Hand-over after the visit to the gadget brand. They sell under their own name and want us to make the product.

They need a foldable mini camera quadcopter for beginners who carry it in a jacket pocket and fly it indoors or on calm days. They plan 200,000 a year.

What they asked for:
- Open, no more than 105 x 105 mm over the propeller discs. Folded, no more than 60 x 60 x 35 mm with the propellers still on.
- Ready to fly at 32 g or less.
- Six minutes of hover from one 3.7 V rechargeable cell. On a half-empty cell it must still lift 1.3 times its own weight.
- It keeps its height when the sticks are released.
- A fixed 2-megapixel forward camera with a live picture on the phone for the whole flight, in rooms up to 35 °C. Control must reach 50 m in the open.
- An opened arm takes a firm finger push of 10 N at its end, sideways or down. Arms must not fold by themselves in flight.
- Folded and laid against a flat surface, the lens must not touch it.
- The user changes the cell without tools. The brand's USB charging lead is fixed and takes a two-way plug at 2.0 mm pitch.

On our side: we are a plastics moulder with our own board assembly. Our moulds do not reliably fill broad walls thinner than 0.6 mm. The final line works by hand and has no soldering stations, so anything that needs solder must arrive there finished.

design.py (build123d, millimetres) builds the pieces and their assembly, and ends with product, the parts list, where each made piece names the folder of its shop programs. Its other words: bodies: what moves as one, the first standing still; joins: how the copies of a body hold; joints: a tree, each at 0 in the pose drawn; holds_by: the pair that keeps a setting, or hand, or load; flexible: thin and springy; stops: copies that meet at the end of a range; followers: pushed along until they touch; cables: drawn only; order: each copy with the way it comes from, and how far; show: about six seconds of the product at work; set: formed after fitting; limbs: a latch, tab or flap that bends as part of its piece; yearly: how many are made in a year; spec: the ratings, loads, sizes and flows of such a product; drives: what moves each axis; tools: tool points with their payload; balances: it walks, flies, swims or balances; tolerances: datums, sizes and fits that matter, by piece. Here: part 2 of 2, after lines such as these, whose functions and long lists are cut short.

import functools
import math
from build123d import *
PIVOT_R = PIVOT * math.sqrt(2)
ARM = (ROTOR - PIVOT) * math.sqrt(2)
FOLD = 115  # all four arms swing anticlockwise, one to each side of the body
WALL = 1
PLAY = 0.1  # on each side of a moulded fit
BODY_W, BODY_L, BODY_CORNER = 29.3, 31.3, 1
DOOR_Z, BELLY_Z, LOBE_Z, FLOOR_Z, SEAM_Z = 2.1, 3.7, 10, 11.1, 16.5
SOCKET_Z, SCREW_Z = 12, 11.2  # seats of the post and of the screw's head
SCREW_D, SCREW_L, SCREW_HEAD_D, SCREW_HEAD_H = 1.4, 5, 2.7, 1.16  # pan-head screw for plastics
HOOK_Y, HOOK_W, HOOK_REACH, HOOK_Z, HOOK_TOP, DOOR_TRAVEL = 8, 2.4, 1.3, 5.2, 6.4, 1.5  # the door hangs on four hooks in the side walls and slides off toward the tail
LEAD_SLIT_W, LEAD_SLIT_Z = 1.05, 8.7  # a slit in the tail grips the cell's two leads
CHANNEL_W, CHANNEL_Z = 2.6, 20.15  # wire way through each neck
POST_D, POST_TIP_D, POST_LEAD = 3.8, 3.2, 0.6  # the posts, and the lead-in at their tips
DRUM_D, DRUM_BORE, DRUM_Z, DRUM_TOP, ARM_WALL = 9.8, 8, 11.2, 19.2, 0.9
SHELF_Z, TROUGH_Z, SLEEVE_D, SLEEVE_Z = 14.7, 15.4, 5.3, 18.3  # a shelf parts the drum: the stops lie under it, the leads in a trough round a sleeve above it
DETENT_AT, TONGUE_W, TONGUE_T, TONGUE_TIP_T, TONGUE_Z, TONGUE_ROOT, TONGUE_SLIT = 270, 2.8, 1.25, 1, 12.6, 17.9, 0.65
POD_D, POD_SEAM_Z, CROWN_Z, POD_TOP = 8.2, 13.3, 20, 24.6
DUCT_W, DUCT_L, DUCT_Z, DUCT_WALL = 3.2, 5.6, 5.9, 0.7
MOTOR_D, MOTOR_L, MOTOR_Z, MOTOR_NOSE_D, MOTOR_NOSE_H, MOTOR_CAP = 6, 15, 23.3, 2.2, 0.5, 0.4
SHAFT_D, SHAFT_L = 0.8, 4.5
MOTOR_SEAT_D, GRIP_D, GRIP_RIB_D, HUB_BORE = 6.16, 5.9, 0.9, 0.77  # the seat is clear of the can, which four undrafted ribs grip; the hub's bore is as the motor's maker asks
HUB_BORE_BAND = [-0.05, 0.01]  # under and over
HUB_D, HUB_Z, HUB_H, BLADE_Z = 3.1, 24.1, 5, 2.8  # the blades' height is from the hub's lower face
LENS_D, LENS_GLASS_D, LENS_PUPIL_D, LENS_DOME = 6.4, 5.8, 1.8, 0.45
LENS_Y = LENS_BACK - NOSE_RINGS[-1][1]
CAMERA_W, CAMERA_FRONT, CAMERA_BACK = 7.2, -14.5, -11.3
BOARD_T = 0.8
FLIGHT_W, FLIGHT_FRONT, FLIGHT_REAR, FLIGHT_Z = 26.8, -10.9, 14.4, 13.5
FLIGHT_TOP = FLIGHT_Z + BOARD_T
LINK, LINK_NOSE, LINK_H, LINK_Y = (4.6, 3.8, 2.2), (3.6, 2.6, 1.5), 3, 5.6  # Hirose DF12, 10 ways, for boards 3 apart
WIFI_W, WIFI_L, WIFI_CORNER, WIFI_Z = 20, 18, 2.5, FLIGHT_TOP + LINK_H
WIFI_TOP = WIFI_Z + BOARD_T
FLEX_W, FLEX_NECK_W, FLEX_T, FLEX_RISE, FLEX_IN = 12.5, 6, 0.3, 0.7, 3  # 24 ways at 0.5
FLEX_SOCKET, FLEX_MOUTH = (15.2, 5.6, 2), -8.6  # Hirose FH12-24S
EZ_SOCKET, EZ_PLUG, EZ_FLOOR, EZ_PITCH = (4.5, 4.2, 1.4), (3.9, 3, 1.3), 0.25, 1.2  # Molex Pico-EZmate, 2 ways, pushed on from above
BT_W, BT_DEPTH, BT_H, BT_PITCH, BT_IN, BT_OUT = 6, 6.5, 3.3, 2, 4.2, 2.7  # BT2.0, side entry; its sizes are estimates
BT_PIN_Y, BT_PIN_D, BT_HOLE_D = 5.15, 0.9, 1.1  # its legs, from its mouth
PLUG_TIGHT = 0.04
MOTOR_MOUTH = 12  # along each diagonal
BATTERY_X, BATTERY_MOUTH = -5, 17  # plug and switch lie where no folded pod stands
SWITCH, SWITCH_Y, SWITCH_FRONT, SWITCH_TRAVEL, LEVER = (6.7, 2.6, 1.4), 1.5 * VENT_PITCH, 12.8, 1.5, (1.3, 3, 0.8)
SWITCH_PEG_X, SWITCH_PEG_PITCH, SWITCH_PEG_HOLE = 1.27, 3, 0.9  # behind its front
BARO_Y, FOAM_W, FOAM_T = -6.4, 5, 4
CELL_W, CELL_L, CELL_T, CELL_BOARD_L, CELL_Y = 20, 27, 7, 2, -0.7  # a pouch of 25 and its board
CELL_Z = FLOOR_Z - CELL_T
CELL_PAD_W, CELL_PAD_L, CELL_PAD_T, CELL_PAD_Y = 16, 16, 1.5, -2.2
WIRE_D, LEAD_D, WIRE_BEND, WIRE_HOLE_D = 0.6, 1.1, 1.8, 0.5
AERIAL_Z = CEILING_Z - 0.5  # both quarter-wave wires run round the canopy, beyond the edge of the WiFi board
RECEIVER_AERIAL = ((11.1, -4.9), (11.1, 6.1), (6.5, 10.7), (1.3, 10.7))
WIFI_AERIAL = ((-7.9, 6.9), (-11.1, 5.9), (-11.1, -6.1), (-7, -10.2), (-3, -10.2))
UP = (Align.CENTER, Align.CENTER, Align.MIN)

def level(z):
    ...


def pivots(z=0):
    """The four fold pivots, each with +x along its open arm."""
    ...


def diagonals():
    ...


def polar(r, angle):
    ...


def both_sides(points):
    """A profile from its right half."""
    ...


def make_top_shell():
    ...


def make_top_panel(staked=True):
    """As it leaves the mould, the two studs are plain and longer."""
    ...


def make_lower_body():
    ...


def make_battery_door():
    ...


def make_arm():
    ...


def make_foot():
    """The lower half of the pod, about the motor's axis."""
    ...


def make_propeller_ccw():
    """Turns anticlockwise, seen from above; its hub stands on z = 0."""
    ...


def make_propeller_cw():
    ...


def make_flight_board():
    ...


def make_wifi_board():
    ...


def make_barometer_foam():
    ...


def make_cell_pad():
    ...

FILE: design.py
# Bought parts. Sockets and plugs are drawn without their contacts and solder tabs


def make_motor_can():
    """Its front face lies on z = 0."""
    with BuildPart() as can:
        with Locations((0, 0, -MOTOR_L)):
            Cylinder(MOTOR_D / 2, MOTOR_L, align=UP)
        fillet(can.edges().group_by(Axis.Z)[-1], 0.4)
        Cylinder(MOTOR_NOSE_D / 2, MOTOR_NOSE_H, align=UP)
        with Locations((0, 0, -MOTOR_L)):
            Cylinder(MOTOR_D / 2 - 0.5, MOTOR_CAP, align=UP, mode=Mode.SUBTRACT)  # the brush cap lies inside the rim
        with PolarLocations(MOTOR_D * 0.3, 3, 90):
            Hole(0.35, 0.6)  # vent dimples
        with Locations((0, 0, MOTOR_NOSE_H)):
            Hole(SHAFT_D / 2 + 0.03, MOTOR_L - 1.5)
    return can.part


def make_motor_shaft():
    with BuildPart() as shaft:
        with Locations((0, 0, 3 - MOTOR_L)):
            Cylinder(SHAFT_D / 2, SHAFT_L + MOTOR_L - 3, align=UP)
        chamfer(shaft.edges().group_by(Axis.Z)[-1], 0.1)
    return shaft.part


def make_screw():
    with BuildPart() as screw:
        with BuildSketch(Plane.XZ) as side:
            Polygon((0, -SCREW_L), (0.15, -SCREW_L), (SCREW_D / 2, 0.8 * SCREW_D - SCREW_L), (SCREW_D / 2, 0), (SCREW_HEAD_D / 2, 0), (SCREW_HEAD_D / 2, SCREW_HEAD_H), (0, SCREW_HEAD_H), align=None)
            fillet(side.vertices().group_by(Axis.Y)[-1].sort_by(Axis.X)[-1], 0.5)
        revolve(axis=Axis.Z)
        with BuildSketch(level(SCREW_HEAD_H)):
            Rectangle(1.4, 0.35)
            Rectangle(0.35, 1.4)
        extrude(amount=-0.6, mode=Mode.SUBTRACT)
    return screw.part


def make_camera():
    """Holder and lens barrel, about the lens axis."""
    with BuildPart() as camera:
        with BuildSketch(Plane.XZ.offset(-CAMERA_BACK)):
            RectangleRounded(CAMERA_W, CAMERA_W, 0.4)
        extrude(amount=CAMERA_BACK - CAMERA_FRONT)
        with BuildSketch(Plane.XZ.offset(-CAMERA_FRONT)):
            Circle(LENS_D / 2)
        extrude(amount=CAMERA_FRONT - LENS_Y - LENS_DOME / 2)
        with BuildSketch(Plane.XZ.offset(-LENS_Y - 1)):
            Circle(LENS_GLASS_D / 2)
        extrude(amount=1, mode=Mode.SUBTRACT)
    return camera.part


def make_camera_lens():
    with BuildPart() as lens:
        with BuildSketch():
            with BuildLine():
                pupil = TangentArc((0, LENS_Y), (LENS_PUPIL_D / 2, LENS_Y + LENS_DOME), tangent=(1, 0))
                rim = Polyline(pupil @ 0, (0, LENS_Y + 1), (LENS_GLASS_D / 2, LENS_Y + 1), (LENS_GLASS_D / 2, LENS_Y + LENS_DOME))
                front = TangentArc((LENS_PUPIL_D / 2 + 0.3, LENS_Y + 0.1), rim @ 1, tangent=(1, 0))
                Line(pupil @ 1, front @ 0)
            make_face()
        revolve(axis=Axis.Y)
    return lens.part


def make_camera_flex():
    with BuildPart() as flex:
        with BuildSketch():
            Polygon(*both_sides([(FLEX_NECK_W / 2, CAMERA_BACK), (FLEX_NECK_W / 2, CAMERA_BACK + 0.7), (FLEX_W / 2, FLEX_MOUTH - 0.7), (FLEX_W / 2, FLEX_MOUTH + FLEX_IN)]), align=None)
        extrude(amount=FLEX_T)
    return flex.part


def make_flex_socket():
    """Like all sockets here but the link's, it stands on z = 0 with its mouth at x = 0, open toward +x."""
    width, depth, height = FLEX_SOCKET
    with BuildPart() as socket:
        Box(depth, width, height, align=(Align.MAX, Align.CENTER, Align.MIN))
        chamfer(socket.edges().filter_by(Axis.Y).group_by(Axis.Z)[-1], 0.4)
        with Locations((0, 0, FLEX_RISE + PLUG_TIGHT / 2)):
            Box(FLEX_IN, FLEX_W - PLUG_TIGHT, FLEX_T - PLUG_TIGHT, align=(Align.MAX, Align.CENTER, Align.MIN), mode=Mode.SUBTRACT)
    return socket.part


def motor_plug_plan(tight=0):
    """The two cut corners of its nose key it."""
    length, width, _ = EZ_PLUG
    with BuildSketch() as plan:
        Rectangle(length, width + tight, align=(Align.MAX, Align.CENTER))
        chamfer(plan.vertices().group_by(Axis.X)[0], 0.5)
    return plan.sketch


def make_motor_socket():
    plan = motor_plug_plan()
    with BuildPart() as socket:
        Box(*EZ_SOCKET, align=(Align.MAX, Align.CENTER, Align.MIN))
        extrude(level(EZ_FLOOR) * plan, EZ_SOCKET[2], mode=Mode.SUBTRACT)
    return socket.part


def make_motor_plug():
    plan = motor_plug_plan(PLUG_TIGHT)
    with BuildPart() as plug:
        extrude(level(EZ_FLOOR) * plan, EZ_PLUG[2])
        chamfer(plug.faces().sort_by(Axis.Z)[0].edges(), 0.2)
    return plug.part


def make_link_socket():
    with BuildPart() as socket:
        Box(*LINK, align=UP)
        with Locations((0, 0, LINK[2] - LINK_NOSE[2])):
            Box(*LINK_NOSE, align=UP, mode=Mode.SUBTRACT)
        chamfer(socket.faces().sort_by(Axis.Z)[-1].inner_wires()[0].edges(), 0.3)
    return socket.part


def make_link_plug():
    """As it hangs under the WiFi board, over its socket."""
    with BuildPart() as plug:
        with Locations((0, 0, LINK[2])):
            Box(LINK[0], LINK[1], LINK_H - LINK[2], align=UP)
            Box(LINK_NOSE[0] + PLUG_TIGHT, LINK_NOSE[1] + PLUG_TIGHT, LINK_NOSE[2], align=(Align.CENTER, Align.CENTER, Align.MAX))
        chamfer(plug.faces().sort_by(Axis.Z)[0].edges(), 0.2)
    return plug.part


def battery_nose(tight=0):
    """The part of the plug that enters its socket, with the rib that keys it."""
    with BuildPart() as nose:
        with BuildSketch(Plane.YZ):
            with Locations((0, BT_H / 2)):
                Rectangle(BT_W - 1 + tight, BT_H - 1.2 + tight)
            with Locations((0, BT_H - 0.6)):
                Rectangle(0.8, 0.5)
        extrude(amount=-BT_IN)
    return nose.part


def make_battery_socket():
    nose = battery_nose()
    with BuildPart() as socket:
        Box(BT_DEPTH, BT_W, BT_H, align=(Align.MAX, Align.CENTER, Align.MIN))
        add(nose, mode=Mode.SUBTRACT)
        with Locations((-BT_PIN_Y, 0, 0)), GridLocations(0, BT_PITCH, 1, 2):
            Cylinder(BT_PIN_D / 2, BOARD_T + 0.6, align=(Align.CENTER, Align.CENTER, Align.MAX))
    return socket.part


def make_battery_plug():
    nose = battery_nose(PLUG_TIGHT)
    with BuildPart() as plug:
        with Locations((0, 0, BT_H / 2)):
            Box(BT_OUT, BT_W - 0.4, BT_H - 0.4, align=(Align.MIN, Align.CENTER, Align.CENTER))
        chamfer(plug.edges().filter_by(Axis.X), 0.25)
        add(nose)
    return plug.part


def make_switch_body():
    width, depth, height = SWITCH
    with BuildPart() as body:
        Box(depth, width, height, align=(Align.MAX, Align.CENTER, Align.MIN))
        with Locations((-depth / 2, 0, height / 2)):
            Box(depth - 1, 2 * LEVER[0] + SWITCH_TRAVEL, LEVER[2] + 0.1, mode=Mode.SUBTRACT)
            Box(depth, LEVER[0] + SWITCH_TRAVEL + 0.1, LEVER[2] + 0.1, align=(Align.MIN, Align.CENTER, Align.CENTER), mode=Mode.SUBTRACT)
        with Locations((-SWITCH_PEG_X, 0, -0.5)), GridLocations(0, SWITCH_PEG_PITCH, 1, 2):
            Cylinder(SWITCH_PEG_HOLE / 2 - 0.07, 0.5, align=UP)
    return body.part


def make_switch_lever():
    _, depth, height = SWITCH
    with BuildPart() as lever:
        with Locations((-depth / 2, 0, height / 2)):
            Box(depth - 1.1, 2 * LEVER[0], LEVER[2])
            Box(depth / 2 + LEVER[1], LEVER[0], LEVER[2], align=(Align.MIN, Align.CENTER, Align.CENTER))
        chamfer(lever.faces().sort_by(Axis.X)[-1].edges(), 0.15)
    return lever.part


def make_cell():
    """The pouch, without its protection board, which lies folded under tape at the +y end."""
    with BuildPart() as cell:
        with BuildSketch(Plane.XZ.offset(CELL_L / 2)):
            RectangleRounded(CELL_W, CELL_T, 1.8, align=(Align.CENTER, Align.MIN))
        extrude(amount=CELL_BOARD_L - CELL_L)
        fillet(cell.faces().sort_by(Axis.Y)[0].edges(), 0.7)
    return cell.part


def make_cell_board():
    with BuildPart() as board:
        with Locations((0, CELL_L / 2, CELL_T / 2)):
            Box(CELL_W - 1.5, CELL_BOARD_L, CELL_T - 2, align=(Align.CENTER, Align.MAX, Align.CENTER))
        fillet(board.faces().sort_by(Axis.Y)[-1].edges(), 0.5)
    return board.part


def aerial(plan, board_z):
    """It rises from the underside of its board."""
    way = [(*plan[0], 0), *((x, y, AERIAL_Z - board_z) for x, y in plan)]
    with BuildPart() as wire:
        with BuildLine() as path:
            FilletPolyline(*way, radius=0.6)
        with BuildSketch(Plane(way[0])):
            Circle(WIRE_HOLE_D / 2 - 0.05)
        sweep(path=path.wire())
    return wire.part


def make_receiver_aerial():
    return aerial(RECEIVER_AERIAL, FLIGHT_Z)


def make_wifi_aerial():
    return aerial(WIFI_AERIAL, WIFI_Z)


# Places
CORNERS = ("front left", "front right", "rear right", "rear left")  # as seen from in front
PODS = [place * Pos(ARM, 0, 0) for place in pivots()]
HUBS = [Pos(place.position.X, place.position.Y, HUB_Z) for place in PODS]
MOTOR_PORTS = [turn * Pos(MOTOR_MOUTH, 0, FLIGHT_TOP) for turn in diagonals()]
LINK_PORT = Pos(0, LINK_Y, FLIGHT_TOP)
BATTERY_PORT = Pos(BATTERY_X, BATTERY_MOUTH, FLIGHT_TOP) * Rot(0, 0, 90)
SWITCH_PLACE = Pos(SWITCH_FRONT, SWITCH_Y, FLIGHT_Z) * Rot(180, 0, 0)


def spot(place, point):
    return [round(v, 3) for v in (place * Pos(*point)).position]


def heading(place, way):
    return [round(v, 3) for v in (place * Pos(*way)).position - place.position]


def motor_lead(k, side):
    """Under the can, up the duct, along the beam, up round the trough, over the drum's rim and down the fork to the plug. Folded, it lies in the trough as an upright loop."""
    place, v, rear, duct = pivots()[k], side * (WIRE_D / 2 + 0.02), MOTOR_Z - MOTOR_L + MOTOR_CAP, ARM - DUCT_L + DUCT_WALL + 0.55
    run_z, over_z, plug_z = TROUGH_Z + WIRE_D, (DRUM_TOP + CHANNEL_Z) / 2, FLIGHT_TOP + EZ_FLOOR + EZ_PLUG[2] / 2
    lane, bend = (SLEEVE_D + DRUM_BORE) / 4 + 0.02, WIRE_BEND + WIRE_D / 2 + 0.02
    turn, mouth = math.degrees(math.asin(bend / (lane + bend))), math.sqrt((lane + bend) ** 2 - bend ** 2)
    climb, drop = 2 * (over_z - run_z) / (lane * math.radians(180 - 2 * turn)), -mouth - PLAY - WIRE_BEND
    on_arm = [((ARM, v, rear), (0, 0, -1)), ((ARM - WIRE_BEND, v, rear - WIRE_BEND), (-1, 0, 0)), ((duct + WIRE_BEND, v, rear - WIRE_BEND), (-1, 0, 0)), ((duct, v, rear), (0, 0, 1)),
              ((duct, v, run_z - WIRE_BEND), (0, 0, 1)), ((duct - WIRE_BEND, v, run_z), (-1, 0, 0)), ((mouth, v, run_z), (-1, 0, 0)),
              ((*polar(lane + v, turn), run_z), (*polar(1, turn + 90), 0)), ((0, lane + v, (run_z + over_z) / 2), (-1, 0, climb))]
    on_body = [((*polar(lane + v, 180 - turn), over_z), (*polar(1, 270 - turn), 0)), ((-mouth, v, over_z), (-1, 0, 0)), ((drop, v, over_z - WIRE_BEND), (0, 0, -1)),
               ((drop, v, plug_z + WIRE_BEND), (0, 0, -1)), ((drop - WIRE_BEND, v, plug_z), (-1, 0, 0)), ((MOTOR_MOUTH - PIVOT_R, side * EZ_PITCH / 2, plug_z), (-1, 0, 0))]
    colour = (("red", "blue"), ("black", "white"))[k % 2][side < 0]
    return {"d": WIRE_D, "finish": f"{colour} plastic",
            "through": [[body, spot(place, p), heading(place, w)] for body, points in ((f"{CORNERS[k]} arm", on_arm), ("body", on_body)) for p, w in points]}


def cell_lead(side, colour):
    """The two lie one over the other in the tail's slit, and side by side at the plug."""
    low, high, out, v = LEAD_SLIT_Z - LEAD_D + side * LEAD_D / 2, FLIGHT_TOP + BT_H / 2, BATTERY_MOUTH + BT_OUT, side * BT_PITCH / 2
    return {"d": LEAD_D, "finish": f"{colour} rubber", "through": [["body", [round(u, 3) for u in point], way] for point, way in (
        ((BATTERY_X, CELL_Y + CELL_L / 2, low), [0, 1, 0]), ((BATTERY_X, BODY_L / 2 + 1, low), [0, 1, 0]),
        ((BATTERY_X + v, out + 3 * LEAD_D, high - 3 * LEAD_D), [0, 0, 1]), ((BATTERY_X + v, out, high), [0, -1, 0]))]}


if __name__ == "__main__":
    arm, foot, can, shaft, screw = make_arm(), make_foot(), make_motor_can(), make_motor_shaft(), make_screw()
    clockwise, anticlockwise, motor_socket, motor_plug = make_propeller_cw(), make_propeller_ccw(), make_motor_socket(), make_motor_plug()
    assembly = Compound(children=[
        Location() * make_lower_body(),  # Lower body-1
        Location() * make_top_shell(),  # Top shell-1
        Location() * make_top_panel(),  # Top panel-1
        Location() * make_battery_door(),  # Battery door-1
        *[place * arm for place in pivots()],  # Arm
        *[place * foot for place in PODS],  # Foot
        *[place * Pos(0, 0, MOTOR_Z) * can for place in PODS],  # Motor can
        *[place * Pos(0, 0, MOTOR_Z) * shaft for place in PODS],  # Motor shaft
        *[place * clockwise for place in HUBS[0::2]],  # Propeller CW
        *[place * anticlockwise for place in HUBS[1::2]],  # Propeller CCW
        *[place * Rot(180, 0, 0) * screw for place in pivots(SCREW_Z)],  # Screw
        Pos(0, 0, FLIGHT_Z) * make_flight_board(),  # Flight board-1
        Pos(0, 0, FLIGHT_Z) * make_receiver_aerial(),  # Receiver aerial-1
        Pos(0, BARO_Y, FLIGHT_TOP) * make_barometer_foam(),  # Barometer foam-1
        *[place * motor_socket for place in MOTOR_PORTS],  # Motor socket
        *[place * motor_plug for place in MOTOR_PORTS],  # Motor plug
        LINK_PORT * make_link_socket(),  # Link socket-1
        LINK_PORT * make_link_plug(),  # Link plug-1
        BATTERY_PORT * make_battery_socket(),  # Battery socket-1
        BATTERY_PORT * make_battery_plug(),  # Battery plug-1
        SWITCH_PLACE * make_switch_body(),  # Power switch-1
        Pos(0, SWITCH_TRAVEL / 2, 0) * SWITCH_PLACE * make_switch_lever(),  # Switch lever-1
        Pos(0, 0, WIFI_Z) * make_wifi_board(),  # WiFi board-1
        Pos(0, 0, WIFI_Z) * make_wifi_aerial(),  # WiFi aerial-1
        Pos(0, FLEX_MOUTH, WIFI_TOP) * Rot(0, 0, -90) * make_flex_socket(),  # Flex socket-1
        Pos(0, 0, SEAM_Z) * make_camera(),  # Camera-1
        Pos(0, 0, SEAM_Z) * make_camera_lens(),  # Camera lens-1
        Pos(0, 0, WIFI_TOP + FLEX_RISE) * make_camera_flex(),  # Camera flex-1
        Pos(0, CELL_Y, CELL_Z) * make_cell(),  # Cell-1
        Pos(0, CELL_Y, CELL_Z) * make_cell_board(),  # Cell protection board-1
        Pos(0, CELL_PAD_Y, DOOR_Z + WALL) * make_cell_pad(),  # Cell pad-1
    ])

MOTOR = "coreless motor 6 x 15, shaft 0.8, 3.7 V, 50000 rpm"  # ordered with AWG 30 leads and the plug crimped on; the leads stand under cables
CAMERA = "camera module OV2640, 2 MP with JPEG encoder, fixed focus, 2.8 V and 1.3 V, on a 24-way flex"
CELL = "lithium polymer pouch cell 702025, 3.7 V, 250 mAh, 25 C, 27 long with its protection board and thermistor"  # the board reads the thermistor, and is the fuse
SLIDE_SWITCH = "slide switch SPDT, 6.7 x 2.6, 1.5 mm travel, side lever 3, surface mount, 12 V 0.3 A"
PROPELLERS = ("Propeller CW-1", "Propeller CCW-1", "Propeller CW-2", "Propeller CCW-2")
FOUR = range(4)
ABOVE, BELOW = [0, 0, 1], [0, 0, -1]
TONGUE_R = POST_D / 2 + PLAY + TONGUE_T / 2


def copies(name):
    return [f"{name}-{k + 1}" for k in FOUR]


def spin(turns, park=0):
    """Each rotor so many turns its own way; parked, its blades lie along the side that its arm folds to."""
    return {f"{CORNERS[k]} rotor": (-1, 1)[k % 2] * 360 * turns + park * ((90 * k - FOLD + 90) % 180 - 90) for k in FOUR}


product = {
    "name": "Folding mini camera quadcopter",
    "yearly": 200000,
    "pieces": {
        "Lower body": {"folder": "lower_body", "material": "ABS", "finish": "#1c1c1e plastic"},
        "Top shell": {"folder": "top_shell", "material": "ABS", "finish": "#1f7be8 metallic paint"},
        "Top panel": {"folder": "top_panel", "material": "ABS", "finish": "#4a4b50 plastic", "set": True},
        "Battery door": {"folder": "battery_door", "material": "ABS", "finish": "#1c1c1e plastic"},
        "Arm": {"folder": "arm", "material": "PA6", "finish": "#1c1c1e plastic"},
        "Foot": {"folder": "foot", "material": "PA6", "finish": "#1c1c1e plastic"},
        "Propeller CW": {"folder": "propeller_cw", "material": "PA6", "finish": "#1c1c1e plastic"},
        "Propeller CCW": {"folder": "propeller_ccw", "material": "PA6", "finish": "#1c1c1e plastic"},
        "Flight board": {"folder": "flight_board", "material": "FR4", "finish": "green"},
        "WiFi board": {"folder": "wifi_board", "material": "FR4", "finish": "blue"},
        "Barometer foam": {"folder": "barometer_foam", "material": "foam", "finish": "black foam"},
        "Cell pad": {"folder": "cell_pad", "material": "foam", "finish": "black foam"},
        "Screw": {"bought": f"TAPPING {SCREW_D}x{SCREW_L}"},
        "Motor can": {"bought": MOTOR, "material": "steel, nickel plated", "finish": "nickel", "grams": 1.6},
        "Motor shaft": {"bought": MOTOR, "material": "stainless steel", "finish": "steel", "grams": 0.087},
        "Camera": {"bought": CAMERA, "material": "PC", "finish": "black plastic", "grams": 0.35},
        "Camera lens": {"bought": CAMERA, "material": "glass", "finish": "#1d3328 glass", "grams": 0.05},
        "Camera flex": {"bought": CAMERA, "material": "polyimide", "finish": "#c07a1e plastic", "grams": 0.04, "flexible": True},
        "Cell": {"bought": CELL, "material": "foil pouch, lithium polymer", "finish": "silver foil", "grams": 6.4},
        "Cell protection board": {"bought": CELL, "material": "circuit board under polyimide tape", "finish": "yellow tape", "grams": 0.4},
        "Power switch": {"bought": SLIDE_SWITCH, "material": "steel, nickel plated", "finish": "nickel", "grams": 0.08},
        "Switch lever": {"bought": SLIDE_SWITCH, "material": "PA6", "finish": "black plastic", "grams": 0.01},
        "Motor socket": {"bought": "socket Molex Pico-EZmate 78171-0002, 2 ways, 2.5 A", "material": "PA6", "finish": "white plastic", "grams": 0.04},
        "Motor plug": {"bought": "plug Molex Pico-EZmate 78172-0002, 2 ways, 2.5 A", "material": "PA6", "finish": "black plastic", "grams": 0.03},
        "Link socket": {"bought": "board-to-board socket Hirose DF12C(3.0)-10DS-0.5V, 10 ways, 0.3 A each", "material": "PA6", "finish": "white plastic", "grams": 0.05},
        "Link plug": {"bought": "board-to-board plug Hirose DF12E(3.0)-10DP-0.5V, 10 ways, 0.3 A each", "material": "PA6", "finish": "white plastic", "grams": 0.05},
        "Battery socket": {"bought": "socket BT2.0, side entry, 2 ways, banana pins, 9 A", "material": "PA6", "finish": "white plastic", "grams": 0.18},
        "Battery plug": {"bought": "plug BT2.0, 2 ways, 9 A", "material": "PA6", "finish": "white plastic", "grams": 0.1},
        "Flex socket": {"bought": "flex socket Hirose FH12-24S-0.5SH, 24 ways", "material": "PA6", "finish": "white plastic", "grams": 0.25},
        "Receiver aerial": {"bought": "wire aerial 2.4 GHz, 31 mm", "material": "copper wire", "finish": "white plastic", "grams": 0.02, "flexible": True},
        "WiFi aerial": {"bought": "wire aerial 2.4 GHz, 29 mm, for WiFi", "material": "copper wire", "finish": "grey plastic", "grams": 0.02, "flexible": True},
    },
    # The grip of its bore is all that holds and drives a propeller: the core pin is cut to this band, which lies wholly under the shaft.
    "tolerances": {name: {"features": [{"at": [0, 0, HUB_H / 2], "d": HUB_BORE, "size": HUB_BORE_BAND}]} for name in ("Propeller CW", "Propeller CCW")},
    "bodies": {
        "body": ["Lower body-1"],
        **{f"{CORNERS[k]} arm": [f"Arm-{k + 1}", f"Foot-{k + 1}", f"Motor can-{k + 1}"] for k in FOUR},
        **{f"{CORNERS[k]} propeller": [f"Motor shaft-{k + 1}", PROPELLERS[k]] for k in FOUR},
        "switch lever": ["Switch lever-1"],
    },
    "joins": [
        ["Top panel-1", "Top shell-1", "stake"],
        ["Battery door-1", "Lower body-1", "snap"],
        ["Barometer foam-1", "Flight board-1", "glue"],  # by its rim only, so that the pressure port stays open
        ["Cell pad-1", "Battery door-1", "glue"],
        ["Cell protection board-1", "Cell-1", "solder"],  # on the pouch's tabs, as bought
        *[[part, "Flight board-1", "solder"] for part in (*copies("Motor socket"), "Link socket-1", "Battery socket-1", "Power switch-1", "Receiver aerial-1")],
        *[[part, "WiFi board-1", "solder"] for part in ("Link plug-1", "Flex socket-1", "WiFi aerial-1")],
        *[[plug, socket, "press"] for plug, socket in zip(copies("Motor plug"), copies("Motor socket"))],
        ["Link plug-1", "Link socket-1", "press"],
        ["Battery plug-1", "Battery socket-1", "press"],
        ["Camera flex-1", "Flex socket-1", "press"],
        *[[f"Motor can-{k + 1}", f"Arm-{k + 1}", "press"] for k in FOUR],
        *[[f"Foot-{k + 1}", f"Arm-{k + 1}", "snap"] for k in FOUR],
        *[[PROPELLERS[k], f"Motor shaft-{k + 1}", "press"] for k in FOUR],
    ],
    "joints": [
        *[{"name": f"{CORNERS[k]} fold", "type": "hinge", "on": "body", "moves": f"{CORNERS[k]} arm", "at": spot(pivots()[k], (0, 0, (DRUM_Z + DRUM_TOP) / 2)), "axis": ABOVE,
           "range": [0, FOLD], "holds_by": [f"{CORNERS[k]} detent", "Top shell-1"]} for k in FOUR],
        *[{"name": f"{CORNERS[k]} rotor", "type": "hinge", "on": f"{CORNERS[k]} arm", "moves": f"{CORNERS[k]} propeller", "at": spot(PODS[k], (0, 0, MOTOR_Z)), "axis": ABOVE} for k in FOUR],
        {"name": "power switch", "type": "slide", "on": "body", "moves": "switch lever", "at": spot(SWITCH_PLACE, (-SWITCH[1] / 2, 0, SWITCH[2] / 2)), "axis": [0, -1, 0],
         "range": [0, SWITCH_TRAVEL], "holds_by": ["Switch lever-1", "Power switch-1"]},
    ],
    "stops": [
        *[{"joint": f"{CORNERS[k]} fold", "at": end, "between": [f"Arm-{k + 1}", "Lower body-1"]} for k in FOUR for end in (0, FOLD)],
        *[{"joint": "power switch", "at": end, "between": ["Switch lever-1", "Power switch-1"]} for end in (0, SWITCH_TRAVEL)],
    ],
    # At either stop a tongue is still bent 0.15 beyond the pivot's play and presses with 0.9 N; over the post's round it presses with 2.7 N, and an arm breaks away at 11 mN m (damp nylon).
    "limbs": [{"name": f"{CORNERS[k]} detent", "of": f"Arm-{k + 1}", "box": [[-TONGUE_W / 2 - 0.02, -POST_D / 2 - TONGUE_T - 0.3, TONGUE_Z - 0.1], [TONGUE_W / 2 + 0.02, -1, TONGUE_ROOT - 0.1]],
               "at": spot(pivots()[k], (0, -TONGUE_R, TONGUE_ROOT)), "axis": heading(pivots()[k], (-1, 0, 0)), "range": [0, 7.5]} for k in FOUR],
    "followers": [{"joint": f"{CORNERS[k]} detent", "between": [f"{CORNERS[k]} detent", "Top shell-1"], "toward": -1} for k in FOUR],
    # Each motor gives 0.7 mN m an ampere, and bears 0.8 A. The four lift 49 g on a full cell and 42 g on a half-spent one; hover is 25,000 rpm and 0.45 A each. These estimates leave out what the blades' thick edges cost.
    # A step from hover to full draws 1.2 A for some hundredths of a second, a stall 2.4 A. The controller reads each motor's own shunt, holds its lasting current to 0.8 A, and cuts all four when one stays over 1.5 A for 0.2 s.
    "drives": [{"joint": f"{CORNERS[k]} rotor", "by": [f"Motor can-{k + 1}", f"Motor shaft-{k + 1}"], "rated": 0.00055, "peak": 0.00085, "speed": 204000, "brake": False} for k in FOUR],
    "tools": [{"on": "Camera lens-1", "at": [0, LENS_Y, SEAM_Z], "payload_kg": 0}],
    "balances": True,
    # Rails: BAT, 3.7 V from the cell, 3.6 A at most (the cell gives 6 A), by the red and black lead to J1 of the flight board. The same plug goes on the set's USB charging lead.
    #   VSW, BAT after the high-side MOSFET Q5, which the side switch works: it cuts motors, logic and camera together.
    #   +3V0, 30 mA from U5: controller U1, inertial sensor U2 and barometer U3 (I2C), receiver U4 (SPI), two lamps.
    #   On the WiFi board, a step-up to 4.7 V and a step-down hold +3V3, 300 mA, for the radio processor down to 2.5 V on VSW; +2V8 and +1V3, 30 mA each, feed the camera.
    #   The controller stops both converters a minute after the rotors stand, and starts them at the next move of a stick, so that the hull stays cool without downwash.
    #   The radio processor reads the thermistor R8 under it: from 75 C it lowers the frame rate, and at 80 C the controller stops both converters for a minute, whatever the sticks do.
    # Motors, front left first and on anticlockwise: Q1 to Q4 (5.7 A, low side, with flywheel diodes and 50 milliohm shunts), J2 to J5, one pair of leads each.
    #   Red and blue leads turn clockwise, black and white anticlockwise. Each plug passes whole along the beam's channel and out through the trough's mouth, before the foot goes on.
    # WiFi board: VSW, ground, a serial pair and the converters' stop line through the board-to-board link J6. Camera: by its flex. There are no brakes, encoders or fans.
    "cables": [
        *[motor_lead(k, side) for k in FOUR for side in (1, -1)],
        cell_lead(1, "red"), cell_lead(-1, "black"),
    ],
    "order": [
        {"put": ["Lower body-1"]},
        {"group": "flight set", "steps": [
            {"put": ["Flight board-1"]},
            {"put": [*copies("Motor socket"), "Link socket-1"], "from": ABOVE, "travel": 6},
            {"put": ["Battery socket-1", "Barometer foam-1"], "from": ABOVE, "travel": 6},
            {"put": ["Power switch-1", "Switch lever-1"], "from": BELOW, "travel": 6},
            {"put": ["Receiver aerial-1"], "from": ABOVE, "travel": 6}]},
        {"put": ["@flight set"], "from": ABOVE, "travel": 12},
        *[step for k in FOUR for step in (
            {"group": f"{CORNERS[k]} arm", "steps": [
                {"put": [f"Arm-{k + 1}"]},
                {"put": [f"Motor can-{k + 1}", f"Motor shaft-{k + 1}"], "from": BELOW, "travel": 18},
                {"put": [f"Foot-{k + 1}"], "from": BELOW, "travel": 12}]},
            {"put": [f"@{CORNERS[k]} arm"], "from": ABOVE, "travel": 24},
            {"put": [f"Motor plug-{k + 1}"], "from": ABOVE, "travel": 6})],
        {"group": "camera set", "steps": [
            {"put": ["WiFi board-1"]},
            {"put": ["Link plug-1"], "from": BELOW, "travel": 6},
            {"put": ["Flex socket-1", "WiFi aerial-1"], "from": ABOVE, "travel": 6},
            {"put": ["Camera-1", "Camera lens-1", "Camera flex-1"], "from": [0, -1, 0], "travel": 8}]},
        {"put": ["@camera set"], "from": ABOVE, "travel": 12},
        {"group": "canopy", "steps": [{"put": ["Top shell-1"]}, {"put": ["Top panel-1"], "from": ABOVE, "travel": 6}]},
        {"put": ["@canopy"], "from": ABOVE, "travel": 18},
        {"put": copies("Screw"), "from": BELOW, "travel": 16},
        {"put": ["Cell-1", "Cell protection board-1"], "from": BELOW, "travel": 14},
        {"group": "door", "steps": [{"put": ["Battery door-1"]}, {"put": ["Cell pad-1"], "from": ABOVE, "travel": 8}]},
        {"put": ["@door"], "path": [[0, DOOR_TRAVEL, 0], [0, 0, -8]]},
        {"put": ["Battery plug-1"], "from": [0, 1, 0], "travel": 20},
        {"put": list(PROPELLERS), "from": ABOVE, "travel": 8},
    ],
    "show": [
        {"move": spin(0, park=1), "seconds": 0.4},
        {"move": {f"{corner} fold": FOLD for corner in CORNERS}, "seconds": 1.3},
        {"move": {f"{corner} fold": 0 for corner in CORNERS}, "seconds": 1.3},
        {"light": True, "seconds": 0.3},
        {"move": spin(6), "seconds": 3, "steady": True},
    ],
    # Watts and hours are those of hover; full throttle takes 13 W. The loads are a finger's firm push on a pod.
    "spec": {"grams": 28, "size": [95, None, 30], "volts": 3.7, "watts": 7, "run_hours": 0.1,
             "loads": [{"joint": f"{CORNERS[0]} fold", "newtons": 10}, {"on": "Arm-1", "newtons": 10, "way": BELOW, "at": spot(PODS[0], (0, 0, POD_TOP))}]},
}
